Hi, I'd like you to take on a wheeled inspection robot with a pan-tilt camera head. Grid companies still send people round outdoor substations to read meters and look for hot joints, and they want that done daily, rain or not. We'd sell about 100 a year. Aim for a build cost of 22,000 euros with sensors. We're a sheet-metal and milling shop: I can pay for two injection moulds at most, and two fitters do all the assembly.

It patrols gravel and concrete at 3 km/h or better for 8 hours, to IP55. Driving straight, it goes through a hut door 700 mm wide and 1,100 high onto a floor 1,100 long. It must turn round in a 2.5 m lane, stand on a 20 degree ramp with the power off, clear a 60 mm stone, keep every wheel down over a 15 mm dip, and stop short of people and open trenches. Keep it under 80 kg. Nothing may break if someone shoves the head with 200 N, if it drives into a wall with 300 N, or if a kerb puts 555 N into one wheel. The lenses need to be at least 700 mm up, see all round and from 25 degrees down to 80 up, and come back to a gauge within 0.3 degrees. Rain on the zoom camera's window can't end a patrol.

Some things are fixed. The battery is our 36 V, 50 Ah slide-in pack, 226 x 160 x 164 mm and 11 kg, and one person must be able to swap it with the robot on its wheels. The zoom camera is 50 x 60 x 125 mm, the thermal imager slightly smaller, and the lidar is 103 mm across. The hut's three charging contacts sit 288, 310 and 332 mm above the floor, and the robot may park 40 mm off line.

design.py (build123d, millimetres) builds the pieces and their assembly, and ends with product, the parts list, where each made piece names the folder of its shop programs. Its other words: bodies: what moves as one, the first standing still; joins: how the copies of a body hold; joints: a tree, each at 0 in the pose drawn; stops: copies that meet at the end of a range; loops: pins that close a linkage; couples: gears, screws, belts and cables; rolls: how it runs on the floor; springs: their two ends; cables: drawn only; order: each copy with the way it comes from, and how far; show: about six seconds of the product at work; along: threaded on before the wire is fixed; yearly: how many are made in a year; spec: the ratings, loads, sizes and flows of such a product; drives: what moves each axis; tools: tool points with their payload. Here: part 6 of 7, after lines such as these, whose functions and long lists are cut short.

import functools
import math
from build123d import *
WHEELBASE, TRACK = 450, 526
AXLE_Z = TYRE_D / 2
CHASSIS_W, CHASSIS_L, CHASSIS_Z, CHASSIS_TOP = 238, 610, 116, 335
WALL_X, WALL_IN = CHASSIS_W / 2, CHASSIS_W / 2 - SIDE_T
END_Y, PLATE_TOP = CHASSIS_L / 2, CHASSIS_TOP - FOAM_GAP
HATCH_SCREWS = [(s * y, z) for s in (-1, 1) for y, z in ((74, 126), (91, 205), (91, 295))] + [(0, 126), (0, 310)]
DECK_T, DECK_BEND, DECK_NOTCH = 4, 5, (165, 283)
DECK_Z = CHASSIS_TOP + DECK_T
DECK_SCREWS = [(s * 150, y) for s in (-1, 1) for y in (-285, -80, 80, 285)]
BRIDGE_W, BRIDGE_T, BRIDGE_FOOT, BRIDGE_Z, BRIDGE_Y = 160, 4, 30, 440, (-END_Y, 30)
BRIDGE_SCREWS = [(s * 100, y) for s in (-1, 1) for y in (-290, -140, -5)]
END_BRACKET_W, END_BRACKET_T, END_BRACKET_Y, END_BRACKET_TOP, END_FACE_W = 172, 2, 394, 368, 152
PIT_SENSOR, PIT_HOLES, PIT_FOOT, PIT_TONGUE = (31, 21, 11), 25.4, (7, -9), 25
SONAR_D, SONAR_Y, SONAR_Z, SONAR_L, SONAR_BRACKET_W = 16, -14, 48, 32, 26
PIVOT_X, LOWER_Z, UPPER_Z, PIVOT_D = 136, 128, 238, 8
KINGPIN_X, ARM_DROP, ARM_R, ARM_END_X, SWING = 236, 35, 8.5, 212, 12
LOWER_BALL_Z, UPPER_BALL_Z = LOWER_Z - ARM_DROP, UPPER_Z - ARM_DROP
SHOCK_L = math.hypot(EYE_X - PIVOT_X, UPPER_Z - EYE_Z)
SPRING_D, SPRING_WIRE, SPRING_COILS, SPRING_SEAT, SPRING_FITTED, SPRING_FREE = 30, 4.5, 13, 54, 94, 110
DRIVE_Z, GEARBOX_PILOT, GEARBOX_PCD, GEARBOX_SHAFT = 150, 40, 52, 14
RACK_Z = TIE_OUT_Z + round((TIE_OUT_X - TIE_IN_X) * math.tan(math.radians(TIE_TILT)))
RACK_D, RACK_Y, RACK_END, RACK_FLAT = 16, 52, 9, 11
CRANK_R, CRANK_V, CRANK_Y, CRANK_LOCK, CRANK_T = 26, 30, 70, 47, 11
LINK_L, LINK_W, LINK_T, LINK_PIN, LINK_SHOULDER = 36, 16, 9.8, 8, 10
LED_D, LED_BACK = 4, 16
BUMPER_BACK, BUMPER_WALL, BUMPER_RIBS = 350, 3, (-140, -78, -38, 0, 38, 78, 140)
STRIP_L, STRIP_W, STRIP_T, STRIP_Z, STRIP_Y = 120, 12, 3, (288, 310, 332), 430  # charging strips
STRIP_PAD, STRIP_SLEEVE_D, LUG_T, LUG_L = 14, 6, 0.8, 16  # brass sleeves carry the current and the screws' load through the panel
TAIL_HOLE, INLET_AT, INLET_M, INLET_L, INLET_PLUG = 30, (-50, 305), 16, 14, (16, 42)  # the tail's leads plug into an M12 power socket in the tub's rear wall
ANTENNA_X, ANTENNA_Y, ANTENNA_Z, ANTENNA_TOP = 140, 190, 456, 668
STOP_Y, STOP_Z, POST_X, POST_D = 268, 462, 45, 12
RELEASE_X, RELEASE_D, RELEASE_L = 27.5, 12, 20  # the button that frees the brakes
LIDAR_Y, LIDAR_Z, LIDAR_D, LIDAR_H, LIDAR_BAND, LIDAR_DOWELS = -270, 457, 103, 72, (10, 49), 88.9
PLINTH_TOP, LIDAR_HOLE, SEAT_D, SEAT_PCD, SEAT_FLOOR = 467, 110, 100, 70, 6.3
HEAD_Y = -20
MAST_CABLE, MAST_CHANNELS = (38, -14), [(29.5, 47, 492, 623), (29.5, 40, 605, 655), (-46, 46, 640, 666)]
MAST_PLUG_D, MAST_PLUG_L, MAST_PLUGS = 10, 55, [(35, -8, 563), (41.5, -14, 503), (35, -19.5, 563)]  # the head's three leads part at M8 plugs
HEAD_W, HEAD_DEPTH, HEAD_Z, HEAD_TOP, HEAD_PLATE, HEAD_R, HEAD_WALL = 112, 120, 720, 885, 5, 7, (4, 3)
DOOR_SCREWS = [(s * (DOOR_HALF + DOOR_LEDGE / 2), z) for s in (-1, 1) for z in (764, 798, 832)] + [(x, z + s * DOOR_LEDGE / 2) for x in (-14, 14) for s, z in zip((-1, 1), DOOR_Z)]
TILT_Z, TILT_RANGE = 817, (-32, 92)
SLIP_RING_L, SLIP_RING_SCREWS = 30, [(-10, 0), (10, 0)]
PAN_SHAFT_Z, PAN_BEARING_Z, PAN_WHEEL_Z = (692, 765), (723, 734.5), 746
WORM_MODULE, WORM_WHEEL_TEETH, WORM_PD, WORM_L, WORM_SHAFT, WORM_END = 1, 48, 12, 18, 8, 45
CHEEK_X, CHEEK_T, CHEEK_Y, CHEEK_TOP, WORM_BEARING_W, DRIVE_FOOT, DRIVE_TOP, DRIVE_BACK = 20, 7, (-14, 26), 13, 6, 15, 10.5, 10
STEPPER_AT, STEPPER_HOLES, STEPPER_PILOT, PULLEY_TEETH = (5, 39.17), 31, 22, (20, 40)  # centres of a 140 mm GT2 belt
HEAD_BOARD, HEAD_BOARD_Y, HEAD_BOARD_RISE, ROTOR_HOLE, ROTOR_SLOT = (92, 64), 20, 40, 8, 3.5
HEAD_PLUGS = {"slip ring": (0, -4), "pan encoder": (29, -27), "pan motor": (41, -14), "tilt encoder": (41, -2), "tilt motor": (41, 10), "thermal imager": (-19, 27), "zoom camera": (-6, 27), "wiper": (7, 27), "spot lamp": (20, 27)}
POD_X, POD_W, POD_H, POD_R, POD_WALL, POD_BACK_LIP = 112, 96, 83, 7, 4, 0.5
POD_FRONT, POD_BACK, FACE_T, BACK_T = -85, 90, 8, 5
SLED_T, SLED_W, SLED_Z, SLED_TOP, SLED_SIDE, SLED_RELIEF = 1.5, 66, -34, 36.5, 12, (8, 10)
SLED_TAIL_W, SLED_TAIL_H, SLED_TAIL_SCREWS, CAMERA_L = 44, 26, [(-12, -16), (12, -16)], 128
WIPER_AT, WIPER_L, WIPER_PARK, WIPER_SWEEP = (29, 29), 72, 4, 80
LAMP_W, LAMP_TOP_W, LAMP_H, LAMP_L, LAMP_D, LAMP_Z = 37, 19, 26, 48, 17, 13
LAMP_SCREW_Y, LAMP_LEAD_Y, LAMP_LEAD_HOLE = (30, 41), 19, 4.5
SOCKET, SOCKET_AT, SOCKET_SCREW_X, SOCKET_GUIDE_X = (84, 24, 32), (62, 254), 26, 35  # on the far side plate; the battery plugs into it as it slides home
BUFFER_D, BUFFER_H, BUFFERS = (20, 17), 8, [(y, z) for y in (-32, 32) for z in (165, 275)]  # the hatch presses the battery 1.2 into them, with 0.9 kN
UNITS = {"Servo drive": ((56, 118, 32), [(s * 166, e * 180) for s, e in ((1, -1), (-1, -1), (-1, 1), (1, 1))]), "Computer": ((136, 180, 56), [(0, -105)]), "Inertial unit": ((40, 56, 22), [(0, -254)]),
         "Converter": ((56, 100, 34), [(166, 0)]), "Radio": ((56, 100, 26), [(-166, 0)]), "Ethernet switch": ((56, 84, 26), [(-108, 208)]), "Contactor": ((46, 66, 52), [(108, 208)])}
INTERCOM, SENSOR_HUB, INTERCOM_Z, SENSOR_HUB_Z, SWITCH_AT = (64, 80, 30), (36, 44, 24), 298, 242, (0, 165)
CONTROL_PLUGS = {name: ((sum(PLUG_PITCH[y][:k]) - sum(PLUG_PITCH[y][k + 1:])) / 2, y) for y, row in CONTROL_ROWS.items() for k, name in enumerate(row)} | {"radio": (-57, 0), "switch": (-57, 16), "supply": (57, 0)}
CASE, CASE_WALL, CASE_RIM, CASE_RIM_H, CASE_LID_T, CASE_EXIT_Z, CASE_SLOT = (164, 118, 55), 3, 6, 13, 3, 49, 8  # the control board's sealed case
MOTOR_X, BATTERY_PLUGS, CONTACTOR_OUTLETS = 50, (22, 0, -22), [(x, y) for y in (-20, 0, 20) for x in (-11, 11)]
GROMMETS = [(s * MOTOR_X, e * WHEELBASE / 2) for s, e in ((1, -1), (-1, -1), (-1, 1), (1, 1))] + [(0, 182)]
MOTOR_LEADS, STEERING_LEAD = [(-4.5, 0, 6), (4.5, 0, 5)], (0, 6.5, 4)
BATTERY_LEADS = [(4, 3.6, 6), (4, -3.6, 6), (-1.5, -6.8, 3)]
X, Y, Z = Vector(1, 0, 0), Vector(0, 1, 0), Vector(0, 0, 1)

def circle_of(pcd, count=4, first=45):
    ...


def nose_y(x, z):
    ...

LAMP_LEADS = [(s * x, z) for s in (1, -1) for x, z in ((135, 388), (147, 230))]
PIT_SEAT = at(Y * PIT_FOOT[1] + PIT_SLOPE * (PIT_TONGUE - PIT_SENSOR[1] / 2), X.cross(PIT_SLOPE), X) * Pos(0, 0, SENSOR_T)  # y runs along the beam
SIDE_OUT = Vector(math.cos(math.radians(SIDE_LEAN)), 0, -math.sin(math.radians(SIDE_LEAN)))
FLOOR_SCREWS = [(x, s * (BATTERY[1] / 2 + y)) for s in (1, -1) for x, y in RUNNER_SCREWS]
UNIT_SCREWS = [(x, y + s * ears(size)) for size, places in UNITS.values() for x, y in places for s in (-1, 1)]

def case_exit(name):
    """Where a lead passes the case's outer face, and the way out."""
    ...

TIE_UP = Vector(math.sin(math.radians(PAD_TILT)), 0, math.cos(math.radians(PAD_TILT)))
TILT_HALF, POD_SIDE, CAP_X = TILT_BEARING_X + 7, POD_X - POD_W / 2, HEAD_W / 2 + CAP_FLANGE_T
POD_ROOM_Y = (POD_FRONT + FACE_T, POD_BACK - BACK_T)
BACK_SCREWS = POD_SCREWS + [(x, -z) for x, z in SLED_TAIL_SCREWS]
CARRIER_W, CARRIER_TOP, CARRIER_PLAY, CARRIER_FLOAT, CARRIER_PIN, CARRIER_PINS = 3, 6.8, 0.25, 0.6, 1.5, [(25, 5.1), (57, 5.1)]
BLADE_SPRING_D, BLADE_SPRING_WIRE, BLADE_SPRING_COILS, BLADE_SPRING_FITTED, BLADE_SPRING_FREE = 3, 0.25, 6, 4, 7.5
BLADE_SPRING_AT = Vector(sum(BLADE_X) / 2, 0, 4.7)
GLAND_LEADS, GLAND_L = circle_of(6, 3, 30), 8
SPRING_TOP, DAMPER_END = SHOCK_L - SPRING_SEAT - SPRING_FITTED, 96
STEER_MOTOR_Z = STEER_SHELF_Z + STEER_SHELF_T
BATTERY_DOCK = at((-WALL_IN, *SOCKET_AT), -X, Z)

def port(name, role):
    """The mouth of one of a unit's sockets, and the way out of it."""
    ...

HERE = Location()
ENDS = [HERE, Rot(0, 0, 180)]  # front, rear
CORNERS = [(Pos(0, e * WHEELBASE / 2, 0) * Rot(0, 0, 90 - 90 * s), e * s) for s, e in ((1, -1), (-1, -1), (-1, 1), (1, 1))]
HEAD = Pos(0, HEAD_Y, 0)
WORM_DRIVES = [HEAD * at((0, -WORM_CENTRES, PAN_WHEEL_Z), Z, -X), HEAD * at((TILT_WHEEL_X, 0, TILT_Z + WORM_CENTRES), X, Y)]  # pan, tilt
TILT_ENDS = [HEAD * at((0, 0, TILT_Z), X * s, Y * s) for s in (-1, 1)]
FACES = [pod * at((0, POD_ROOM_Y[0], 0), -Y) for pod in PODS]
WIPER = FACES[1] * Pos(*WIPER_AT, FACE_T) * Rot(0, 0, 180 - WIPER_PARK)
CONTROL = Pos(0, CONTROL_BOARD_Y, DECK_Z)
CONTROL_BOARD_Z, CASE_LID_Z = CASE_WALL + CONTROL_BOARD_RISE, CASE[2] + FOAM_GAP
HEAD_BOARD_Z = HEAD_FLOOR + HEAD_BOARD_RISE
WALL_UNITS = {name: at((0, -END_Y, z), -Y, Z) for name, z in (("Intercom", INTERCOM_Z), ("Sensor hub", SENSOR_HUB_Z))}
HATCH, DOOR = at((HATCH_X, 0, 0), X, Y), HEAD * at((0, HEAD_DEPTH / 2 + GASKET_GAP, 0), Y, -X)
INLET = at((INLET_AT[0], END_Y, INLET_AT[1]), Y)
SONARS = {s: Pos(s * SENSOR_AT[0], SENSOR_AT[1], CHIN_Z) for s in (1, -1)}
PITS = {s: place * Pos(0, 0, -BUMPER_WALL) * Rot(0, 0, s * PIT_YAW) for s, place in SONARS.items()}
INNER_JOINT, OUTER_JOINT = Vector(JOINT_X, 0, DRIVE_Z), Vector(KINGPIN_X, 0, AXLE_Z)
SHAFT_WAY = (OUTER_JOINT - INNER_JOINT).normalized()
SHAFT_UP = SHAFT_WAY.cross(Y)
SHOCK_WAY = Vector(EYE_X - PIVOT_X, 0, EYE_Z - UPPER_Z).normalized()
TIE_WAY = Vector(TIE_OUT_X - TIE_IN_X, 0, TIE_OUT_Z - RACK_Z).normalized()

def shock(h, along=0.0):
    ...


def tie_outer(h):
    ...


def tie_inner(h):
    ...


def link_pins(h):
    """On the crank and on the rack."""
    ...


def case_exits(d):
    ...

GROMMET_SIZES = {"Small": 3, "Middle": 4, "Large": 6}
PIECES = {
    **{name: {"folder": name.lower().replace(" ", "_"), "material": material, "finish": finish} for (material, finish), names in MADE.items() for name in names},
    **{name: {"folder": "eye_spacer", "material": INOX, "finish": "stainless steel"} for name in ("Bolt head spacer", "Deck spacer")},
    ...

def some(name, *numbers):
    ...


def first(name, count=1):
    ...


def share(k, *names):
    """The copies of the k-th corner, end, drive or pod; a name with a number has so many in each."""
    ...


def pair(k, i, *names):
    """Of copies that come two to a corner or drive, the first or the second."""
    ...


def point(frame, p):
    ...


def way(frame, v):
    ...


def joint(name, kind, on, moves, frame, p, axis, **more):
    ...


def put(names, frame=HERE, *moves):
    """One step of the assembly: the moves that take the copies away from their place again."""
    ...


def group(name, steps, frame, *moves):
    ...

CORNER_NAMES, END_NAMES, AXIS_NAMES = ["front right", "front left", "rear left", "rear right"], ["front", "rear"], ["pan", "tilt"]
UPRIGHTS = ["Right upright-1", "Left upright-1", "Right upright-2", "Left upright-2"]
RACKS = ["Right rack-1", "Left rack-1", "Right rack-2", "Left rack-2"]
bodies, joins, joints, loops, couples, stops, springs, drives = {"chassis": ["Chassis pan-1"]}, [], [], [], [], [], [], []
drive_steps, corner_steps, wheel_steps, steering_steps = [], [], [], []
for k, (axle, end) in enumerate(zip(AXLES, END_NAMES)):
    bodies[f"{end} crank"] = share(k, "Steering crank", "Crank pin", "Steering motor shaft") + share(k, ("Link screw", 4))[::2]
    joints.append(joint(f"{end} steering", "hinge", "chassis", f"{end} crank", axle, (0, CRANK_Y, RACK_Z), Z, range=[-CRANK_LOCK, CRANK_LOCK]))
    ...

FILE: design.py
for k, ((c, h), n) in enumerate(zip(CORNERS, CORNER_NAMES)):
    upright, end = UPRIGHTS[k], END_NAMES[k // 2]
    bushes, cones = share(k, ("Pivot bush", 4)), share(k, ("Kingpin spacer", 4))
    bodies |= {
        f"{n} lower arm": share(k, "Lower arm", "Damper eye ball", "Eye spacer", "Bolt head spacer", "Swivel bearing") + bushes[:2] + pair(k, 0, "Eye bolt"),
        f"{n} upper arm": share(k, "Upper arm", "Ball joint", "Jam nut") + bushes[2:],
        f"{n} upright": [upright, *share(k, ("Hub bearing outer", 2), "Swivel ball", "Ball joint ball", ("Kingpin bolt", 2)), *cones, *pair(k, 1, "Eye bolt"), *share(k, "Track rod ball")],
        f"{n} wheel": share(k, "Stub axle", ("Hub bearing inner", 2), "Bearing spacer", "Hub circlip", "Rim", "Tyre", ("Wheel bolt", 4), "Joint bell") + pair(k, 1, "Yoke pin"),
        f"{n} drive shaft": share(k, "Gearmotor shaft", "Hub yoke") + pair(k, 0, "Yoke pin"),
        f"{n} inner cross": share(k, "Joint cross"), f"{n} cage": share(k, "Joint cage"), f"{n} shaft bar": share(k, "Half-shaft bar"), f"{n} shaft sleeve": share(k, "Half-shaft sleeve"),
        f"{n} damper": share(k, "Damper"), f"{n} damper rod": share(k, "Damper rod", "Spring seat", "Damper lock nut", "Damper eye"),
        f"{n} rack": [RACKS[k], *share(k, "Rack bolt", "Rack rod ball"), *pair(k, 1, "Link screw")], f"{n} link": share(k, "Steering link"),
        f"{n} track rod": share(k, "Track rod end", "Rack rod end", "Turnbuckle", "Track rod nut", "Left-hand nut"),
    }
    joints += [  # below ride height a wheel follows a hollow in the ground
        joint(f"{n} suspension", "hinge", "chassis", f"{n} lower arm", c, (PIVOT_X, 0, LOWER_Z), -Y, range=[-SWING, SWING], holds_by="load"),
        joint(f"{n} upper arm", "hinge", "chassis", f"{n} upper arm", c, (PIVOT_X, 0, UPPER_Z), -Y, range=[-SWING, SWING], holds_by="load"),
        joint(f"{n} kingpin", "ball", f"{n} lower arm", f"{n} upright", c, (KINGPIN_X, 0, LOWER_BALL_Z), Z),
        joint(f"{n} wheel", "hinge", f"{n} upright", f"{n} wheel", c, (TRACK / 2, 0, AXLE_Z), X),
        joint(f"{n} cage", "hinge", f"{n} wheel", f"{n} cage", c, OUTER_JOINT, Y),
        joint(f"{n} shaft sleeve", "hinge", f"{n} cage", f"{n} shaft sleeve", c, OUTER_JOINT, SHAFT_UP),
        joint(f"{n} plunge", "slide", f"{n} shaft sleeve", f"{n} shaft bar", c, (INNER_JOINT + OUTER_JOINT) / 2, SHAFT_WAY),
        joint(f"{n} inner cross", "hinge", f"{n} shaft bar", f"{n} inner cross", c, INNER_JOINT, SHAFT_UP),
        joint(f"{n} drive shaft", "hinge", f"{n} inner cross", f"{n} drive shaft", c, INNER_JOINT, Y),
        joint(f"{n} damper", "hinge", "chassis", f"{n} damper", c, shock(h).position, Y),
        joint(f"{n} stroke", "slide", f"{n} damper", f"{n} damper rod", c, shock(h, DAMPER_END).position, SHOCK_WAY),
        joint(f"{n} link", "hinge", f"{end} crank", f"{n} link", c, link_pins(h)[0] + Z * LINK_T / 2, Z),
        joint(f"{n} rack", "slide", "chassis", f"{n} rack", c, (WALL_IN, -h * RACK_Y, RACK_Z), X),
        joint(f"{n} track rod", "ball", f"{n} rack", f"{n} track rod", c, tie_inner(h), TIE_WAY),
    ]
    loops += [
        {"between": [f"{n} upper arm", f"{n} upright"], "type": "ball", "at": point(c, (KINGPIN_X, 0, UPPER_BALL_Z)), "axis": way(c, Z)},
        {"between": [f"{n} track rod", f"{n} upright"], "type": "ball", "at": point(c, tie_outer(h)), "axis": way(c, TIE_UP)},
        {"between": [f"{n} link", f"{n} rack"], "at": point(c, link_pins(h)[1] + Z * LINK_T / 2), "axis": way(c, Z)},
        {"between": [f"{n} damper rod", f"{n} lower arm"], "at": point(c, shock(h, SHOCK_L).position), "axis": way(c, Y)},
        *({"between": ["chassis", f"{n} drive shaft"], "at": point(c, (x, 0, DRIVE_Z)), "axis": way(c, X)} for x in (WALL_IN - 14, WALL_IN)),  # the gearbox's output bearings
    ]
    stops += [{"joint": f"{n} suspension", "at": s * SWING, "between": share(k, "Damper", "Damper rod")} for s in (-1, 1)]
    springs.append({"copy": f"Spring-{k + 1}", "from": [f"{n} damper", point(c, shock(h, SPRING_TOP).position)], "to": [f"{n} damper rod", point(c, shock(h, SHOCK_L - SPRING_SEAT).position)]})
    drives.append({"joint": f"{n} wheel", "by": share(k, "Wheel gearmotor", "Gearmotor shaft"), "rated": 22, "peak": 40, "speed": 450, "brake": True})
    joins += [[*share(k, "Drive seal", "Suspension bracket"), "press"], [*share(k, "Swivel bearing", "Lower arm"), "press"], [*share(k, "Hub circlip", "Stub axle"), "snap"],
              *([bush, f"{arm}-{k + 1}", "press"] for bush, arm in zip(bushes, ["Lower arm"] * 2 + ["Upper arm"] * 2))]
    for i, pinned in enumerate((share(k, "Gearmotor shaft", "Hub yoke"), share(k, "Stub axle", "Joint bell"))):
        joins += [[*pair(k, i, "Hub bearing outer"), upright, "press"], [*pair(k, i, "Hub bearing inner"), f"Stub axle-{k + 1}", "press"], *([*pair(k, i, "Yoke pin"), other, "press"] for other in pinned)]

    def arm_steps(i, arm, way_in):
        return [put(share(k, arm)), put(bushes[2 * i], c, Y * way_in * 12), put(bushes[2 * i + 1], c, -Y * way_in * 12)]

    lower_steps = [*arm_steps(0, "Lower arm", 1), put(share(k, "Swivel bearing", "Swivel ball"), c, -Z * 25)]
    upper_steps = [*arm_steps(1, "Upper arm", -1), *group(f"{n} ball joint", [put(share(k, "Ball joint", "Ball joint ball")), put(share(k, "Jam nut"), c, -X * 25)], c, X * 30)]
    drive_steps += [
        put(share(k, "Wheel gearmotor", "Gearmotor shaft"), c, -X * 32, Z * 230),
        *group(f"{n} bracket", [put(share(k, "Suspension bracket")), put(share(k, "Drive seal"), c, X * 30)], c, X * 60), put(share(k, ("Gearbox screw", 4), ("Bracket screw", 2)), c, X * 40),
        *group(f"{n} guide", [put(share(k, "Rack guide")), {"put": share(k, "Rack seal"), "in_place": "opened"}], c, -X * 12, Z * 170),  # the O-ring is folded into its groove
        put(share(k, ("Guide screw", 2)), c, X * 25),
    ]
    corner_steps += [
        put(share(k, ("Shelf washer", 2)), c, X * 60), put(share(k, ("Shelf screw", 2)), c, X * 60),
        put(share(k, "Hub yoke", "Joint cross", "Half-shaft bar", "Half-shaft sleeve", "Joint cage", "Joint bell"), c, X * 50), put(pair(k, 0, "Yoke pin"), c, Y * h * 50),
        *group(f"{n} hub", [put(upright), put(pair(k, 0, "Hub bearing outer", "Hub bearing inner"), c, -X * 55), put(share(k, "Bearing spacer"), c, X * 30), put(pair(k, 1, "Hub bearing outer", "Hub bearing inner"), c, X * 30),
                            put(share(k, "Stub axle"), c, X * 60), put(share(k, "Hub circlip"), c, -X * 18)], c, X * 60),
        put(pair(k, 1, "Yoke pin"), c, Y * h * 50),
        *group(f"{n} lower arm", lower_steps, c, -Z * 60), put(share(k, "Lower pin"), c, Y * h * 80), put(pair(k, 0, "Pin clip"), c, X * 14, -Y * h * 20),
        put(cones[1], c, X * 25), put(cones[0], c, -Z * 20), put(pair(k, 0, "Kingpin bolt"), c, -Z * 40),
        put(cones[2], c, Z * 20), *group(f"{n} upper arm", upper_steps, c, Z * 45, X * 130), put(cones[3], c, Z * 20), put(pair(k, 1, "Kingpin bolt"), c, Z * 40),
        *group(f"{n} track rod", [put(share(k, "Turnbuckle")), put(share(k, "Track rod nut"), c, TIE_WAY * 20), put(share(k, "Left-hand nut"), c, -TIE_WAY * 20),
                                  put(share(k, "Track rod end", "Track rod ball"), c, TIE_WAY * 20), put(share(k, "Rack rod end", "Rack rod ball"), c, -TIE_WAY * 20)], c, -Z * 26, -Y * h * 60),
        put(pair(k, 1, "Eye bolt"), c, -TIE_UP * 30), put(share(k, "Rack bolt"), c, Y * h * 30),
        put(share(k, "Eye spacer"), c, Y * h * 20),
        *group(f"{n} coil-over", [put(share(k, "Damper", "Damper rod")), put(share(k, "Spring"), c, SHOCK_WAY * 140), put(share(k, "Spring seat"), c, SHOCK_WAY * 40),
                                  put(share(k, "Damper lock nut"), c, SHOCK_WAY * 25), put(share(k, "Damper eye", "Damper eye ball"), c, SHOCK_WAY * 20)], c, Y * h * 60),
        put(share(k, "Bolt head spacer"), c, Y * h * 10), put(pair(k, 0, "Eye bolt"), c, Y * h * 30), put(share(k, "Upper pin"), c, Y * h * 90), put(pair(k, 1, "Pin clip"), c, X * 20),
    ]
    wheel_steps += [put(share(k, "Rim", "Tyre"), c, X * 110), put(share(k, ("Wheel bolt", 4)), c, X * 20)]

worm_drive_steps = []
for k, (d, n) in enumerate(zip(WORM_DRIVES, AXIS_NAMES)):
    bodies[f"{n} worm"] = share(k, "Worm", ("Worm bearing inner", 2), ("Worm clip", 2), "Worm shim", "Worm pulley") + pair(k, 1, "Pulley set screw")
    bodies[f"{n} rotor"] = share(k, "Stepper shaft", "Motor pulley") + pair(k, 0, "Pulley set screw")
    couples += [{"follows": f"{n} worm", "drive": n, "ratio": -WORM_WHEEL_TEETH, "between": share(k, "Worm", "Worm wheel")},
                {"follows": f"{n} rotor", "drive": f"{n} worm", "between": share(k, "Motor pulley", "Worm pulley"), "belt": f"Belt-{k + 1}"}]
    drives.append({"joint": n, "by": share(k, "Stepper", "Stepper shaft"), "rated": 4, "peak": 8, "speed": (60, 30)[k], "brake": True})  # the worm locks itself
    shaft = f"{n.title()} shaft-1"
    joins += [[*share(k, "Encoder ring"), shaft, "glue"], [*share(k, "Clutch ring"), shaft, "press"], [*share(k, "Clutch ring", "Worm wheel"), "press"]]
    for i in (0, 1):
        joins += [[*pair(k, i, "Worm bearing outer"), f"Worm bracket-{k + 1}", "press"], [*pair(k, i, "Worm bearing inner"), f"Worm-{k + 1}", "press"]]
    worm_drive_steps.append([
        put(share(k, "Worm bracket")), put(pair(k, 0, "Worm bearing outer", "Worm bearing inner"), d, -X * 15), put(share(k, "Worm"), d, X * 70), put(pair(k, 1, "Worm bearing outer", "Worm bearing inner"), d, X * 30),
        put(share(k, "Worm shim"), d, -X * 12), put(share(k, ("Worm clip", 2)), d, -Y * 25), put(share(k, "Encoder reader"), d, Z * 20), put(share(k, ("Reader screw", 2)), d, Z * 20),
        put(share(k, "Stepper", "Stepper shaft"), d, -X * 50), put(share(k, ("Stepper screw", 4)), d, X * 20), put(share(k, "Motor pulley", "Worm pulley"), d, X * 25), put(share(k, ("Pulley set screw", 2)), d, Y * 15),
        {"put": share(k, "Belt"), "in_place": "wound"}])  # the endless belt slips over the pulleys before the stepper is drawn up in its slots

bodies["head"] = [*first("Head base"), *first("Head tube"), *first("Head lid"), *first("Head plate screw", 8), *first("Pan bearing housing"), *first("Pan housing screw", 4), *first("Head bearing outer", 4), *first("Head seal", 3),
                  *first("Head gasket", 2), *first("Slip ring rotor"), *first("Rotor grommet"), *first("Head board standoff", 4), *first("Head board"), *first("Head board screw", 4), *first("Worm bracket", 2), *first("Pan drive screw", 2), *first("Tilt drive screw", 2),
                  *first("Worm bearing outer", 4), *first("Encoder reader", 2), *first("Reader screw", 4), *first("Stepper", 2), *first("Stepper screw", 8), *first("Belt", 2), *first("Tilt bearing cap", 2), *first("Cap screw", 8),
                  *share(0, "Tilt shim", "Tilt wave washer", "Tilt stop screw", "Head breather", ("Drive washer", 4), "Head door", "Door gasket", ("Door screw", len(DOOR_SCREWS)))]
bodies["pods"] = [*share(0, "Tilt shaft", "Tilt spacer", "Cable bush"), *some("Head bearing inner", 3, 4), *share(1, "Worm wheel", "Clutch ring", "Encoder ring"),
                  *some("Tilt stop screw", 2, 3), *first("Sled nut", 4), *first("Wiper stop pin"), *first("Pod hub", 2), *first("Hub key", 2), *first("Hub lock screw", 2), *first("Pod hub screw", 8),
                  *share(0, "Thermal pod tube", "Zoom pod tube", "Thermal face", "Zoom face", ("Pod gasket", 4), ("Face screw", 8), ("Pod back", 2), ("Pod back screw", 2 * len(BACK_SCREWS)), ("Window tape", 2), "Thermal window", "Zoom window", ("Camera sled", 2),
                         ("Sled screw", 4), "Thermal imager", "Zoom camera", ("Camera screw", 4), "Wiper motor", ("Wiper motor screw", 2), "Wiper seal", "Lamp housing", "Lamp lead bush", "Spot lamp", ("Lamp screw", 2))]
bodies["wiper"] = share(0, "Wiper shaft", "Wiper arm", "Wiper set screw")
bodies["blade"] = share(0, "Blade carrier", "Wiper blade", ("Carrier pin", 2))
joints += [joint("pan", "hinge", "chassis", "head", HEAD, (0, 0, HEAD_Z), Z), joint("tilt", "hinge", "head", "pods", HEAD, (0, 0, TILT_Z), -X, range=list(TILT_RANGE)),
           joint("wiper", "hinge", "pods", "wiper", WIPER, (0, 0, 0), Z, range=[0, WIPER_SWEEP]), joint("blade", "slide", "wiper", "blade", WIPER, BLADE_SPRING_AT, Z, range=[0, CARRIER_FLOAT])]
stops += [*({"joint": "tilt", "at": end, "between": some("Tilt stop screw", 1, k + 2)} for k, end in enumerate(TILT_RANGE)),
          *({"joint": "wiper", "at": end, "between": share(0, "Wiper arm", "Wiper stop pin")} for end in (0, WIPER_SWEEP)),
          {"joint": "blade", "at": 0, "between": share(0, "Wiper blade", "Zoom face")}, {"joint": "blade", "at": CARRIER_FLOAT, "between": share(0, "Carrier pin", "Wiper arm")}]
springs.append({"copy": "Blade spring-1", "from": ["blade", point(WIPER, BLADE_SPRING_AT)], "to": ["wiper", point(WIPER, BLADE_SPRING_AT + Z * BLADE_SPRING_FITTED)]})
for d, n in zip(WORM_DRIVES, AXIS_NAMES):
    joints += [joint(f"{n} worm", "hinge", "head", f"{n} worm", d, (0, 0, 0), X), joint(f"{n} rotor", "hinge", "head", f"{n} rotor", d, (CHEEK_X, *STEPPER_AT), X)]
drives.append({"joint": "wiper", "by": share(0, "Wiper motor", "Wiper shaft"), "rated": 0.2, "peak": 0.3, "speed": 180})

END_LAMPS = [share(0, "Day lamp right", "Day lamp left") + share(0, "Low lamp right", "Low lamp left", "Lamp glass right", "Lamp glass left", "Brow trim"),
             share(0, "Tail lamp left", "Tail lamp right") + share(1, "Low lamp right", "Low lamp left", "Lamp glass right", "Lamp glass left", "Brow trim")]
END_SHELLS, END_PANELS, POD_TUBES, POD_FACES = first("End shell", 2), ["Front panel-1", "@charging panel"], ["Thermal pod tube-1", "Zoom pod tube-1"], ["Thermal face-1", "Zoom face-1"]
PAN_NUTS = [share(0, ("Pan nut", 6), ("Wall unit nut", 4), "Earth nut"), share(1, ("Pan nut", 6)) + some("Wall unit nut", 5, 6)]
SIDE_PLATES, DECK_NUTS = share(0, "Hatch side plate", "Side plate"), first("Deck nut", len(BRIDGE_SCREWS))
DECK_ENTRIES = share(0, ("Steering entry", 2), ("Motor entry", 2), "Battery entry")
CASE_GROMMETS = {f"{size} grommet-{k + 1}": place for size, d in GROMMET_SIZES.items() for k, place in enumerate(case_exits(d))}
WINDOWS, CAMERAS = ["Thermal window-1", "Zoom window-1"], ["Thermal imager-1", "Zoom camera-1"]
joins += [
    *(["Chassis pan-1", plate, "weld"] for plate in SIDE_PLATES),  # TIG fillets: along the floor outside, in the open corner, so the gearmotors' flanges meet no bead; up the end walls inside
    *([nut, "Chassis pan-1", "press"] for nut in PAN_NUTS[0] + PAN_NUTS[1]), *([nut, "Deck-1", "press"] for nut in DECK_NUTS),
    *([nut, f"End bracket-{k + 1}", "press"] for k in (0, 1) for nut in share(k, ("Bracket nut", 8))), *([nut, f"Camera sled-{k + 1}", "press"] for k in (0, 1) for nut in share(k, ("Sled nut", 2))),
    *([nut, "Board case-1", "press"] for nut in first("Case insert", 4)),  # set hot
    ["Hatch gasket-1", SIDE_PLATES[0], "glue"], ["Deck gasket-1", "Deck-1", "glue"], ["Case gasket-1", "Case lid-1", "glue"], ["Door gasket-1", "Head door-1", "glue"],
    *([*share(k, *glued), "glue"] for k in (0, 1) for glued in (("Mast gasket", "Mast cover"), ("Safety edge", "Bumper"), ("Rim tape", "Side panel"))),
    *([*share(k, "Hub key", "Pod hub"), "glue"] for k in (0, 1)),  # retaining compound
    *([buffer, "Side plate-1", "glue"] for buffer in first("Battery buffer", len(BUFFERS))), ["Tail grommet-1", "End bracket-2", "snap"],
    *([mount, "Bonnet-1", "snap"] for mount in first("Bonnet mount", 4)), ["Panel tape-1", "Deck panel-1", "glue"], ["Seam strip-1", "Rear bonnet-1", "glue"],
    ["Pan circlip-1", "Pan shaft-1", "snap"], *([ring, "Deck-1", "snap"] for ring in DECK_ENTRIES),
    *([pin, "Lidar seat-1", "press"] for pin in share(0, "Lidar dowel", "Diamond pin")), *([bush, "Sensor bridge-1", "press"] for bush in first("Bridge bush", 2)),
    ["Cable bush-1", "Tilt shaft-1", "press"], ["Shaft gland-1", "Pan shaft-1", "press"], ["Wiper stop pin-1", "Zoom face-1", "press"], *([pin, "Blade carrier-1", "glue"] for pin in first("Carrier pin", 2)),
    ["Front panel-1", END_SHELLS[0], "glue"], *([piece, END_SHELLS[1], "glue"] for piece in share(0, "Charging panel", "Tail fin right", "Tail fin left")),
    *([lamp, END_SHELLS[k], "glue"] for k in (0, 1) for lamp in END_LAMPS[k] + share(k, ("Lamp LED", 4))),
    *([f"Head bearing outer-{k + 1}", seat, "press"] for k, seat in enumerate(first("Pan bearing housing") * 2)),
    *([ring, "Tilt shaft-1", "press"] for ring in some("Head bearing inner", 3, 4)),
    *([f"Head seal-{k + 1}", seat, "press"] for k, seat in enumerate(first("Pan bearing housing") + first("Tilt bearing cap", 2))),
    *([f"Window tape-{k + 1}", other, "glue"] for k in (0, 1) for other in (POD_FACES[k], WINDOWS[k])),
    ["Rotor grommet-1", "Head board-1", "snap"], ["Rotor grommet-1", "Slip ring rotor-1", "press"], ["Lamp lead bush-1", "Zoom pod tube-1", "press"], ["Wiper blade-1", "Blade carrier-1", "glue"], ["Spot lamp-1", "Lamp housing-1", "glue"],
]

end_steps = []
for k, (e, n) in enumerate(zip(ENDS, END_NAMES)):
    nuts, bumper_steps = share(k, ("Bracket nut", 8)), [put(share(k, "Bumper")), put(share(k, "Safety edge"), e, -Y * 20)]
    for i, place in enumerate(PITS.values(), 2 * k):
        seat = e * place * PIT_SEAT
        bumper_steps += [*group(f"pit sensor {i + 1}", [put(share(i, "Pit bracket")), put(share(i, "Pit sensor"), seat, Y * 30), put(share(i, ("Pit sensor screw", 2)), seat, Z * 20)], e, -Z * 40),
                         put(share(i, "Obstacle bracket"), e, Z * 20), put(share(i, ("Sensor bracket screw", 2)), e, Z * 70), put(share(i, "Obstacle sensor"), e, -Y * 40), put(share(i, "Obstacle sensor nut"), e, Y * 40)]
    end_steps += [
        *group(f"{n} bracket", [put(share(k, "End bracket")), put(nuts[:4], e, Y * 15), put(nuts[4:], e, Z * 15), *([put("Tail grommet-1", e, -Y * 12)] if k else [])], e, -Y * 60),
        put(share(k, ("End bracket screw", 6)), e, -Y * 20),
        *group(f"{n} bumper", bumper_steps, e, -Z * 90), put(share(k, ("Bumper washer", 4)), e, -Z * 40), put(share(k, ("Bumper screw", 4)), e, -Z * 40),
        *([{"group": "charging panel", "steps": [put("Charging panel-1"), put(first("Strip sleeve", 6), e, -Y * 20), put(first("Charging strip", 3), e, -Y * 10), put(first("Strip screw", 6), e, -Y * 30),
                                                 put(share(0, ("Strip washer", 3), ("Ring terminal", 3)), e, Y * 15), put(first("Strip nut", 6), e, Y * 15)]}] if k else []),
        *group(f"{n} shell", [put(END_SHELLS[k]), put(share(k, ("Lamp LED", 4)), e, -Y * 40), put(END_LAMPS[k], e, -Y * 40), put(END_PANELS[k], e, -Y * 60),
                              *([put(share(0, "Tail fin right", "Tail fin left"), e, Z * 40)] if k else [])], e, -Y * 160),
        put(share(k, ("Panel screw", 4)), e, -Y * 50),
    ]
side_steps = [step for k, e in enumerate(ENDS) for step in (
    *group(f"side panel {k + 1}", [put(share(k, "Side panel")), put(share(k, "Rim tape"), e, Z * 10)], e, X * 150), put(share(k, ("Side panel screw", 3)), e, SIDE_OUT * 15))]

pod_steps = []
for k, t in enumerate(TILT_ENDS):
    sled = [put(share(k, "Camera sled")), put(share(k, ("Sled nut", 2)), HERE, -Y * 10)] + ([put(share(0, "Wiper motor", "Wiper shaft"), HERE, Y * 30), put(first("Wiper motor screw", 2), HERE, -Y * 10)] if k else [])
    face = [put(POD_FACES[k]), put(share(k, "Window tape"), HERE, -Y * 10), put(WINDOWS[k], HERE, -Y * 10), *([put(first("Wiper seal"), HERE, Y * 10), put("Wiper stop pin-1", HERE, -Y * 10)] if k else []),
            *group(f"sled {k + 1}", sled, HERE, Y * 30), put(share(k, ("Sled screw", 2)), HERE, Y * 15),
            put(CAMERAS[k], HERE, Z * 80), put(share(k, ("Camera screw", 2)), HERE, -Z * 15)]
    fittings = [put("Lamp housing-1", HERE, Z * 20), put(first("Lamp screw", 2), HERE, Z * 40), put("Spot lamp-1", HERE, -Y * 20),
                *group("wiper", [put("Wiper arm-1"), put("Blade spring-1", WIPER, -Z * 10),
                                 *group("blade", [put("Blade carrier-1"), put("Wiper blade-1", WIPER, -Z * 10)], WIPER, -Z * 10), put(first("Carrier pin", 2), WIPER, Y * 10)], WIPER, Z * 15),
                put("Wiper set screw-1", WIPER, Y * 10)]
    pod_steps += [*group(f"pod {k + 1}", [put(POD_TUBES[k]), *([put("Lamp lead bush-1", HERE, -Z * 10), put(some("Tilt stop screw", 2, 3), HERE, -X * 15)] if k else []),
                                          put(share(k, "Pod hub"), t, -Z * 15), put(share(k, ("Pod hub screw", 4)), t, -Z * 15), put(share(k, "Hub key"), t, -Y * 10),
                                          put(pair(k, 0, "Pod gasket"), HERE, -Y * 10), *group(f"face {k + 1}", face, HERE, -Y * 180), put(share(k, ("Face screw", 4)), HERE, -Y * 20),
                                          put(pair(k, 1, "Pod gasket"), HERE, Y * 10), put(share(k, "Pod back"), HERE, Y * 20), put(share(k, ("Pod back screw", len(BACK_SCREWS))), HERE, Y * 20), *(fittings if k else [])], t, Z * 70),
                  put(share(k, "Hub lock screw"), HERE, Z * 75)]

cap_steps = [step for k, t in enumerate(TILT_ENDS) for step in (
    *group(f"tilt bearing {k + 1}", [put(share(k, "Tilt bearing cap")), put(share(k + 1, "Head seal"), t, Z * 15), put(("Tilt shim-1", "Tilt wave washer-1")[k], t, -Z * 15)], t, Z * 25),
    put(share(k, ("Cap screw", 4)), t, Z * 15))]
wheel_groups = [group(f"{n} wheel", [put(share(k, "Worm wheel")), put(share(k, "Clutch ring"), d, Z * 15)], d, Z * way_on) for k, (d, n, way_on) in enumerate(zip(WORM_DRIVES, AXIS_NAMES, (30, -35)))]
shaft_steps = [  # on the bench, each pressed by its inner ring up to a shoulder
    put("Tilt shaft-1"), put("Cable bush-1", HERE, Y * 12), put("Encoder ring-2", HERE, -X * 40), *wheel_groups[1], put("Tilt spacer-1", HERE, -X * 20),
    *(put(share(k + 2, "Head bearing outer", "Head bearing inner"), t, Z * 15) for k, t in enumerate(TILT_ENDS)),
]
tilt_steps = [
    put("Head tube-1"), *group("tilt shaft", shaft_steps, HERE, Z * 100), *cap_steps, put("Tilt stop screw-1", HERE, X * 15), *pod_steps,
    *group("tilt drive", worm_drive_steps[1], HERE, Z * 70), put(some("Drive washer", 3, 4), HERE, -X * 20), put(first("Tilt drive screw", 2), HERE, -X * 20),
    put("Head gasket-2", HERE, Z * 10), put("Head lid-1", HERE, Z * 20), put(some("Head plate screw", 5, 6, 7, 8), HERE, Z * 25),
]
head_steps = [  # the six leads of tube and pods are plugged through the door; with them unplugged, four screws from below free the tube
    put("Head base-1"), put("Pan bearing housing-1", HERE, -Z * 35), put(first("Pan housing screw", 4), HERE, -Z * 20), put("Head breather-1", HERE, -Z * 15),
    put(share(0, "Head bearing outer", "Head bearing inner"), HERE, -Z * 20), put(share(1, "Head bearing outer", "Head bearing inner"), HERE, Z * 15),  # each pressed by its outer ring
    put("Pan shaft-1", HERE, -Z * 60), put("Head seal-1", HERE, -Z * 35),  # the seal goes on last, in sight, up the shaft's cone
    put("Wave washer-1", HERE, Z * 30), *wheel_groups[0], put("Encoder ring-1", HERE, Z * 15), put("Pan circlip-1", HERE, Z * 10),
    put(share(0, "Slip ring", "Slip ring rotor"), HERE, Z * 40), put(first("Slip ring screw", 2), HERE, Z * 15), put("Shaft gland-1", HERE, -Z * 15),
    *group("pan drive", worm_drive_steps[0], HERE, -Y * 60), put(first("Drive washer", 2), HERE, -Z * 30), put(first("Pan drive screw", 2), HERE, -Z * 30),
    put(first("Head board standoff", 4), HERE, Z * 20), *group("head board", [put("Head board-1"), put("Rotor grommet-1", HERE, Z * 10)], HERE, Z * 45), put(first("Head board screw", 4), HERE, Z * 15),
    put("Head gasket-1", HERE, Z * 100), *group("tilt", tilt_steps, HERE, Z * 100), put(first("Head plate screw", 4), HERE, -Z * 25),
    *group("head door", [put("Head door-1"), put("Door gasket-1", DOOR, -Z * 10)], DOOR, Z * 20), put(first("Door screw", len(DOOR_SCREWS)), DOOR, Z * 15),
]
case_steps = [put("Board case-1"), put(first("Case insert", 4), HERE, Z * 10)]
deck_steps = [
    put("Deck-1"), put(DECK_NUTS + ["Deck gasket-1"], HERE, -Z * 12), put(DECK_ENTRIES, HERE, Z * 12),
    put([copy for name, (_, places) in UNITS.items() for copy in first(name, len(places))], HERE, Z * 60), put(first("Unit screw", len(UNIT_SCREWS)), HERE, Z * 60),
    *group("board case", case_steps, HERE, Z * 70), put(first("Control board standoff", 4), HERE, Z * 70), put("Control board-1", HERE, Z * 60), put(first("Control board screw", 4), HERE, Z * 60),
    put(CASE_GROMMETS, HERE, Z * 20), *group("case lid", [put("Case lid-1"), put("Case gasket-1", HERE, -Z * 10)], HERE, Z * 20), put(first("Case screw", 4), HERE, Z * 20),
    put(first("Bonnet post", 2), HERE, Z * 30), put(first("Post screw", 2), HERE, -Z * 20),
]
cover_steps = [[*group(f"mast cover {k + 1}", [put(share(k, "Mast cover")), put(share(k, "Mast gasket"), e, Y * 10)], e, -Y * 30), put(share(k, ("Mast cover screw", 4)), e, -Y * 25)] for k, e in enumerate(ENDS)]
bridge_steps = [
    put("Sensor bridge-1"), put(first("Bridge bush", 2), HERE, -Z * 110), put("Mast-1", HERE, Z * 30), put(first("Mast screw", 4), HERE, -Z * 110), *cover_steps[1],
    put("Bonnet seat-1", HERE, Z * 30), put(first("Bonnet seat screw", 2), HERE, Z * 35),
    put("Pan collar-1", HERE, Z * 20), put(first("Collar screw", 4), HERE, Z * 25), put("Bonnet bow-1", HERE, Y * 30), put(first("Bow screw", 2), HERE, Z * 35),
    *group("lidar", [put("Lidar seat-1"), put(share(0, "Lidar dowel", "Diamond pin"), HERE, Z * 15), put(share(0, "Lidar base", "Lidar window", "Lidar cap"), HERE, Z * 20), put("Lidar screw-1", HERE, -Z * 30)], HERE, Z * 30),
    put(first("Seat screw", 4), HERE, -Z * 110),
]
bonnet_steps = [put("Rear bonnet-1"), put(share(0, "Antenna base", "Antenna whip"), HERE, Z * 20), put(share(1, "Antenna base", "Antenna whip"), HERE, Z * 20), put(first("Antenna nut", 2), HERE, -Z * 45),
                put(share(0, "Stop button", "Stop button head"), HERE, Z * 55), put("Stop button nut-1", HERE, -Z * 55),
                put("Brake release button-1", HERE, Z * 30), put("Brake release nut-1", HERE, -Z * 55), put("Seam strip-1", HERE, -Y * 15)]

order = [  # the pan's nuts are pressed in after welding and coating; the battery goes in last, with the robot on its wheels, behind a side panel
    put("Chassis pan-1"), *(put(plate, e, X * 50) for plate, e in zip(SIDE_PLATES, ENDS)), put(PAN_NUTS[0], HERE, Y * 20), put(PAN_NUTS[1], HERE, -Y * 20), put("Earth screw-1", HERE, -Y * 20),
    put(first("Battery runner", 2), HERE, Z * 230), *(put(first(name, len(FLOOR_SCREWS)), HERE, -Z * 20) for name in ("Runner washer", "Runner screw")), put("Hatch gasket-1", HERE, X * 10),
    put(share(0, "Battery socket", "Socket frame"), HERE, X * 40), *(put(first(name, 2), HERE, -X * 20) for name in ("Socket washer", "Socket screw")), put(first("Battery buffer", len(BUFFERS)), HERE, X * 20),
    put("Tub breather-1", HERE, -X * 15), put("Charge inlet-1", HERE, Y * 30), put("Charge inlet nut-1", HERE, -Y * 30),
    put("Main switch-1", HERE, Y * 50), put("Main switch nut-1", HERE, -Y * 50), put(["Intercom-1", "Sensor hub-1"], HERE, -Y * 30), put("Sensor hub-2", HERE, Y * 30),
    put(first("Wall unit screw", 4), HERE, -Y * 40), put(some("Wall unit screw", 5, 6), HERE, Y * 40),
    *drive_steps, *steering_steps, *corner_steps,
    put(first("Deck spacer", len(DECK_SCREWS)), HERE, Z * 10), *group("deck", deck_steps, HERE, Z * 60), put(first("Deck screw", len(DECK_SCREWS)), HERE, Z * 50),
    *group("bridge", bridge_steps, HERE, Z * 130), put(first("Bridge screw", len(BRIDGE_SCREWS)), HERE, Z * 110),
    # The head's plugs go down the mast's bore ahead of it and are mated in the open leg; the tail's goes through its grommet ahead of the shell and is mated from above
    *group("head", head_steps, HERE, Z * 40), put("Collar set screw-1", HERE, Y * 30), put(first("Mast plug", 3), HERE, -Y * 40), *cover_steps[0], *end_steps, put("Charge plug-1", HERE, Y * 15),
    *group("rear bonnet", bonnet_steps, HERE, Z * 60, Y * 420), put(some("Post screw", 3, 4), HERE, Z * 25),
    *group("bonnet", [put("Bonnet-1"), put(first("Bonnet mount", 4), HERE, Z * 12)], HERE, Z * 130, -Y * 480),  # the seam strip's upper lip is lifted over its edge
    *group("deck panel", [put("Deck panel-1"), put("Panel tape-1", HERE, -Z * 40)], HERE, Z * 100, -Y * 480), put(first("Deck panel screw", 4), HERE, Z * 40),
    *wheel_steps, put("Battery-1", HERE, X * 420), put("Battery hatch-1", HERE, X * 94, Z * 100, X * 100), put(first("Hatch screw", len(HATCH_SCREWS)), HERE, X * 20), *side_steps,
]


# ---------------------------------------------------------------- Cables


def lead(d, finish, *stations, frame=HERE, body="chassis"):
    """A cable through stations: (point, direction) or a bare point, where it runs smoothly on; a name changes the body."""
    marks = []
    for station in stations:
        if isinstance(station, str):
            body = station
        else:
            p, heading = station if len(station) == 2 else (station, None)
            marks.append((body, Vector(p), heading))
    run = lambda k: ((marks[k][1] - marks[k - 1][1]).normalized() + (marks[k + 1][1] - marks[k][1]).normalized()).normalized()
    return {"d": d, "finish": finish, "through": [[on, point(frame, p), way(frame, Vector(heading or run(k)).normalized())] for k, (on, p, heading) in enumerate(marks)]}


def back(station):
    return station[0], -station[1]


def shifted(stations, by):
    return [(Vector(s[0]) + by, s[1]) if len(s) == 2 else tuple(Vector(s) + by) for s in stations]


def socket(name, role, k=0):
    """Out of a socket of a unit on the deck."""
    mouth, out = port(name, role)
    return Vector(*UNITS[name][1][k], DECK_Z) + mouth, out


def placed(frame, p, heading):
    return Vector(point(frame, p)), Vector(way(frame, heading))


def plug(name, grommet=None):
    """Up from a plug on the control board, and out through a grommet of the case."""
    origin, (place, out) = CONTROL.position, case_exit(grommet or name)
    foot = origin + Vector(*CONTROL_PLUGS[name], CONTROL_BOARD_Z + 1.6)
    return [(foot, Z), (foot + Z * 14, Z), (origin + place - out * (CASE_RIM + 2), out), (origin + place + out * 2, out)]


def to_plug(name):
    return [back(station) for station in plug(name)[::-1]]


def head_plug(name):
    x, y = HEAD_PLUGS[name]
    return Vector(x, HEAD_BOARD_Y + y, HEAD_BOARD_Z + 1.6), Z


def battery_plug(k, dx=0, dz=0):
    """Signals and charge, minus, plus."""
    return placed(BATTERY_DOCK, (BATTERY_PLUGS[k] + dx, SOCKET[1] / 2 + 6, 10 - SOCKET[2] + dz), Y)


def entry(k, dx, dy, way=Z):
    """Straight through a membrane in the deck."""
    middle = Vector(GROMMETS[k][0] + dx, GROMMETS[k][1] + dy, CHASSIS_TOP + DECK_T / 2)
    return [(middle - way * 4, way), (middle + way * 4, way)]


def battery_entry(k, way=Z):
    return entry(4, *BATTERY_LEADS[k][:2], way)


def wall_socket(name, role, end=HERE):
    """Out of a socket of a unit on an end wall."""
    return placed(end * WALL_UNITS[name], *port(name, role))


RED, DARK, GREY, BLUE, ORANGE = "red rubber", "black rubber", "grey rubber", "blue rubber", "#e2722e rubber"
LEDS = [(Vector(x, nose_y(x, z) + LED_BACK, z), Y) for x, z in LAMP_LEADS]  # right day, right low, left day, left low
SWITCH_BACK = Vector(SWITCH_AT[0], END_Y - 38, SWITCH_AT[1])
cables = [
    lead(6, RED, battery_plug(2), (-78, 112, 216), (-25, 138, 170), ((5, 195, 165), Y), (SWITCH_BACK + X * 5, Y)),
    lead(6, RED, (SWITCH_BACK - X * 5, -Y), ((-5, 214, 225), Z), (0, 194, 295), *battery_entry(0), (14, 200, 400), (50, 238, 422), (80, 278, 412), ((93, 284, 390), -Z), back(socket("Contactor", "plus"))),
    lead(6, DARK, battery_plug(1), (-78, 108, 264), (-35, 126, 286), ((0, 156, 308), Y), *battery_entry(1), (20, 186, 410), (70, 228, 430), (110, 278, 416), ((123, 286, 392), -Z), back(socket("Contactor", "minus"))),
    lead(3, GREY, battery_plug(0, -3, -3), (-70, 115, 290), ((-20, 158, 315), X + Y), *battery_entry(2), ((-1, 175, 368), Z), *to_plug("battery")),
    lead(6, RED, socket("Contactor", 2), ((103, 165, 434), -Y), (138, 60, 416), ((154, 30, 404), -Y), back(socket("Converter", "in"))),
    lead(6, RED, socket("Converter", "out"), ((150, 56, 400), Y), ((116, 92, 390), -X), *to_plug("supply")),
    lead(3, GREY, *plug("contactor"), (52, 190, 402), ((100, 203, 424), X), back(socket("Contactor", 3))),
    # The stop button's lead has 300 of slack, so that the rear bonnet lifts clear before it is unplugged
    lead(4, GREY, *plug("stop button"), (22, 200, 376), ((26, 260, 362), Y), ((0, 290, 366), -X), ((-28, 255, 372), -Y), ((-28, 215, 378), -Y), ((-12, 198, 382), X), ((2, 230, 388), Y), ((0, STOP_Y, STOP_Z - 47), Z)),
    lead(3, GREY, ((RELEASE_X, STOP_Y, STOP_Z - RELEASE_L), -Z), ((RELEASE_X, STOP_Y, STOP_Z - 47), -Z), ((17, STOP_Y, STOP_Z - 58), -X), ((6, STOP_Y, STOP_Z - 47), Z)),  # two of its cores go on to the brake release
    lead(4, DARK, *plug("computer"), ((108, 40, 394), -Y), ((112, -22, 388), -Y), back(socket("Computer", "supply"))),
    lead(4, DARK, *plug("radio"), (-128, 82, 396), ((-152, 54, 398), -Y), back(socket("Radio", "supply"))),
    lead(4, DARK, *plug("switch"), ((-106, 134, 400), Y), ((-108, 210, 404), Y), back(socket("Ethernet switch", "supply"))),
    lead(4, BLUE, socket("Ethernet switch", "computer"), ((-120, 158, 404), -Y), (-108, 60, 408), ((-108, -20, 388), -Y), back(socket("Computer", "switch"))),
    lead(4, BLUE, socket("Ethernet switch", "radio"), ((-128, 180, 412), -Y), ((-146, 34, 408), -Y), back(socket("Radio", "switch"))),
    lead(3, DARK, socket("Radio", "left antenna"), ((-174, 60, 392), Y), (-150, 165, 405), ((-ANTENNA_X, ANTENNA_Y, ANTENNA_Z - 12), Z)),
    lead(3, DARK, socket("Radio", "right antenna"), ((-166, 40, 412), Y), (-90, 130, 428), (20, 225, 438), (112, 250, 418), (136, 208, 414), ((ANTENNA_X, ANTENNA_Y, ANTENNA_Z - 12), Z)),
    lead(3, GREY, *plug("inertial unit"), ((-18, -14, 404), -Y), ((-14, -195, 406), -Y), ((-13, -285, 390), -Y), ((-13, -304, 370), -Z), back(socket("Inertial unit", "bus"))),
    lead(5, BLUE, ((0, LIDAR_Y + SEAT_PCD / 2, LIDAR_Z), -Z), ((0, LIDAR_Y + SEAT_PCD / 2, 430), -Z), ((28, -218, 404), X), ((78, -205, 400), X), ((112, -165, 390), Y), ((112, -110, 383), Y), back(socket("Computer", "lidar"))),
    lead(4, GREY, socket("Computer", "intercom"), ((-110, -112, 378), -Y), ((-92, -270, 358), -Y), ((-90, -305, 354), -Y), ((-74, -323, 340), -Z), back(wall_socket("Intercom", "line"))),
    lead(4, GREY, *plug("front sensors"), ((-4, -14, 406), -Y), ((8, -200, 412), -Y), ((45, -305, 368), -Y), ((45, -350, 320), -Z), (20, -358, 270), back(wall_socket("Sensor hub", "bus"))),
    lead(4, GREY, *plug("rear sensors"), (30, 230, 384), ((32, 300, 362), Y), ((35, 350, 305), -Z), (18, 358, 268), back(wall_socket("Sensor hub", "bus", ENDS[1]))),
    lead(3, DARK, *plug("rear lamps"), ((-24, 280, 385), Y), (-110, 345, 388), (point(ENDS[1], LEDS[0][0]), Y)),
]
for k, (x, over) in enumerate(((1, 436), (-1, 428), (-1, 432), (1, 0))):  # 36 V to the drives; motor, encoder and brake; CAN and enable
    e = -1 if k < 2 else 1
    mirrored = lambda *points: [(x * a, e * b, c) for a, b, c in points]
    feed = [[((145, 145, 428), -Y), (165, 0, 404), (182, -65, 378)], [(40, 165, over), (-110, 60, 422), (-168, -20, 398), (-183, -72, 372)],
            [(30, 205, over), (-110, 130, 424), (-165, 78, 405), (-184, 76, 372)], [(143, 208, 426), (164, 125, 408), ((180, 78, 382), -Z)]][k]
    cables += [
        lead(6, RED, socket("Contactor", (1, 0, 4, 5)[k]), *feed, back(socket("Servo drive", (x, -e), k))),
        lead(4, GREY, *plug(f"{CORNER_NAMES[k]} drive"), *([(x * 114, 32, 387), (x * 124, -20, 385), (x * 142, -80, 363)] if e < 0 else [(x * 112, 112, 384), (x * 134, 88, 368)]), back(socket("Servo drive", (-x, -e), k))),
    ]
    for (dx, _, d), finish, a, path in zip(MOTOR_LEADS, (DARK, GREY), (1, -1), (((58, 238, 392), (82, 256, 404), (150, 292, 392), (182, 280, 366)), ((62, 236, 372), (82, 256, 384), (122, 278, 378), (144, 272, 362)))):
        foot = Vector(x * (MOTOR_X + dx), e * WHEELBASE / 2, DRIVE_Z + 172)
        cables.append(lead(d, finish, (foot, Z), (foot + Z * 22, Z), *mirrored(*path), back(socket("Servo drive", (x * a, e), k))))
for x, e, k, end in ((1, -1, 0, "front"), (-1, 1, 2, "rear")):  # steering
    top = [(x * 44, -190, 404), ((8, -14, 404), Y)] if e < 0 else [((-36, 188, 388), (0.4, -1, 0))]
    cables.append(lead(STEERING_LEAD[2], DARK, ((0, e * (WHEELBASE / 2 - CRANK_Y), STEER_MOTOR_Z + 48), Z), (x * 10, e * 170, 308), *(((x * a, e * b, 319), (x * 11, e * 13, 0)) for a, b in ((30, 195), (41, 208))),
                       *entry(k, 0, -e * STEERING_LEAD[1]), ((x * 50, e * 215, 365), Z), *top, *to_plug(f"{end} steering")))
for z, finish, (dx, dz) in zip(STRIP_Z, (RED, GREY, DARK), circle_of(4, 3, -120)):  # charging strips: plus, pilot, minus, with a loop of slack before their plug
    (x, high), tip = INLET_AT, END_Y + INLET_PLUG[1]
    loop = [((0, END_BRACKET_Y + 1, STRIP_Z[1]), -Y), ((4, 368, 320), Z - Y), ((-14, 356, 342), -X), ((-40, 372, 336), Y - X - Z), ((x, 376, 318), -Z), ((x, tip + 14, high), -Y), ((x, tip, high), -Y)]
    cables.append(lead(3, finish, ((10 + LUG_L - STRIP_L / 2, STRIP_Y - STRIP_PAD - 2.4, z), X), *shifted(loop, Vector(dx, 0, dz))))
cables.append(lead(6, DARK, placed(INLET, (0, 0, -INLET_L), -Z), (-31, 268, 302), ((-12, 244, 298), -Y), ((-14, 196, 286), -Y), (-50, 160, 281), ((-90, 122, 279), -Y), back(battery_plug(0, 3, 3))))
for grommet_name, by in (("front lamps", Vector()), ("lamp return", Vector(-3, -3, 1))):  # the two leads of the front lamps
    loop = [(-112, 46, 396), (-120, -20, 400), (-125, -220, 400), ((-180, -296, 345), -Z), (-188, -268, 292), (-194, -255, 250), (-186, -255, 224), (-175, -262, 210), (-169, -288, 213), (-150, -335, 228)]
    cables.append(lead(3, ORANGE, *plug("front lamps", grommet_name), *shifted(loop, by), back(LEDS[3])))
for end in ENDS:
    cables += [lead(3, DARK, LEDS[2 * k], (s * 142, -372, 375), (s * 150, -350, 300), (s * 147, -348, 245), back(LEDS[2 * k + 1]), frame=end) for k, s in enumerate((1, -1))]
    cables.append(lead(3, DARK, LEDS[0], ((100, -372, 388), -X), ((-100, -372, 388), -X), back(LEDS[2]), frame=end))  # from lamp to lamp
    for s, place in PITS.items():  # from the bumper to the sensor hub
        cables += [lead(3, DARK, placed(place * PIT_SEAT, (0, -PIT_SENSOR[1] / 2, PIT_SENSOR[2] - 1), Z - Y), ((s * 95, -BUMPER_BACK - 2, 195), Y), (s * 88, -330, 208), (s * 66, -319, 231), back(wall_socket("Sensor hub", ("pit", s))), frame=end),
                   lead(3, DARK, placed(SONARS[s], (0, SONAR_Y + SONAR_L, SONAR_Z), Y), ((s * 76, -322, 256), -X * s), back(wall_socket("Sensor hub", ("obstacle", s))), frame=end)]
    cables.append(lead(3, GREY, ((89, -436, 194), Y), (84, -395, 194), ((89, -BUMPER_BACK, 194), Y), ((84, -336, 212), Z), ((60, -354, 231), -X), ((16, -356, 233), -X), back(wall_socket("Sensor hub", "edge")), frame=end))
MAST_FEEDS = [(DARK, [*plug("head"), (28, -4, 402)]), (BLUE, [socket("Ethernet switch", "zoom camera"), ((-86, 184, 414), -Y), (-46, 108, 412), (0, 58, 412), (24, 0, 409)]),
              (BLUE, [socket("Ethernet switch", "thermal imager"), ((-92, 160, 406), -Y), (-54, 102, 412), (-8, 52, 412), (18, -6, 407)])]
for (dx, dy), (px, py, low), (finish, start) in zip(GLAND_LEADS, MAST_PLUGS, MAST_FEEDS):  # up the mast to a plug, and from there to the slip ring
    x, y, lane = MAST_CABLE[0], HEAD_Y + MAST_CABLE[1], Vector(px - MAST_CABLE[0], py - MAST_CABLE[1]).normalized() * 3
    cables += [lead(4, finish, *start, *((lane + Vector(x, y, z), Z) for z in (BRIDGE_Z - 10, 480)), ((px, HEAD_Y + py, low), Z)),
               lead(4, finish, ((px, HEAD_Y + py, low + MAST_PLUG_L), Z), *([((px, HEAD_Y + py, 606), Z)] if low + MAST_PLUG_L < 600 else []), ((34.5, HEAD_Y + py, 632), Z), ((19, HEAD_Y + py + 2, 648), -X),
                    ((dx, HEAD_Y + dy, 670), Z), *(((dx, HEAD_Y + dy, z), Z) for z in (PAN_SHAFT_Z[0] - 2, PAN_SHAFT_Z[1] - SLIP_RING_L)))]


def head_lead(d, finish, name, *stations):
    return lead(d, finish, head_plug(name), *stations, frame=HEAD, body="head")


def into_pod(x, dx, dz):
    """A slack loop behind the tilt shaft, in at its side and out through a pod's hub."""
    return [(dx * 3, 44, 806), "pods", ((dx, 13, TILT_Z + dz), -Y), ((x * 12, dx * -x * 0.3, TILT_Z + dz), X * x), ((x * (POD_SIDE + 3), dx * -x * 0.3, TILT_Z + dz), X * x)]


cables += [
    head_lead(3, DARK, "slip ring", ((0, 8, 788), -Y), ((0, 0, PAN_SHAFT_Z[1] + 10), -Z)),
    head_lead(3, DARK, "pan motor", ((44, -10, 792), -Y), ((42, -22, 789), -Y), ((14, -35, 785), -X)),
    head_lead(3, DARK, "tilt motor", (40, 24, 800), (36, 18, 826), (32, -10, 838), (29, -24, 842), ((16, -36, 850), -X), ((2, -14, 852), Y)),
    head_lead(2, GREY, "pan encoder", ((34, -15, 783), -Y), ((37, -23, 771), -Z), ((26, -27, 761), -X), ((10, -27, 761), -X)),
    head_lead(2, GREY, "tilt encoder", (37, 2, 793), (32, -18, 802), (27, -30, 812), (-10, -40, 822), ((-22, -28, 842), Y), ((-22, -10, 842), Y)),
    *(head_lead(3, BLUE, name, *into_pod(x, x * 1.7, -1.6), ((x * 78, 12, TILT_Z), Y), ((x * 78, 52, TILT_Z), Y), ((x * 95, 70, TILT_Z), X * x), ((x * POD_X, POD_ROOM_Y[0] + CAMERA_L, TILT_Z), -Y))
      for x, name in ((-1, "thermal imager"), (1, "zoom camera"))),
    head_lead(2, GREY, "wiper", *into_pod(1, 2.2, 1.6), ((80, -6, 835), Z), ((100, -14, 849.5), X), ((POD_X + WIPER_AT[0], POD_ROOM_Y[0] + SLED_T + 33, TILT_Z + WIPER_AT[1]), -Y)),
    head_lead(1.5, RED, "spot lamp", *into_pod(1, -2, 2), ((78, -14, 824), -Y), (82, -52, 836), ((102, -64, 844), X), *(((POD_X, POD_FRONT + LAMP_LEAD_Y, TILT_Z + POD_H / 2 + dz), Z) for dz in (-POD_WALL - 1, 8)),
              ((POD_X, POD_FRONT + 14, TILT_Z + POD_H / 2 + LAMP_Z + 1), -Y)),
]


def ride(*swings):
    return {f"{n} suspension": swing for n, swing in zip(CORNER_NAMES, swings)}


product = {
    "name": "Wheeled inspection robot with pan-tilt cameras",
    "yearly": 100,
    "pieces": PIECES,
    "bodies": bodies, "joins": joins, "joints": joints, "loops": loops, "couples": couples, "stops": stops, "springs": springs, "drives": drives, "order": order,
    "rolls": {"along": [0, -1, 0], "wheels": [[f"{n} wheel", f"Tyre-{k + 1}"] for k, n in enumerate(CORNER_NAMES)]},
    "tools": [{"on": "Zoom face-1", "at": point(FACES[1], (0, 0, FACE_T)), "payload_kg": 0.5}],
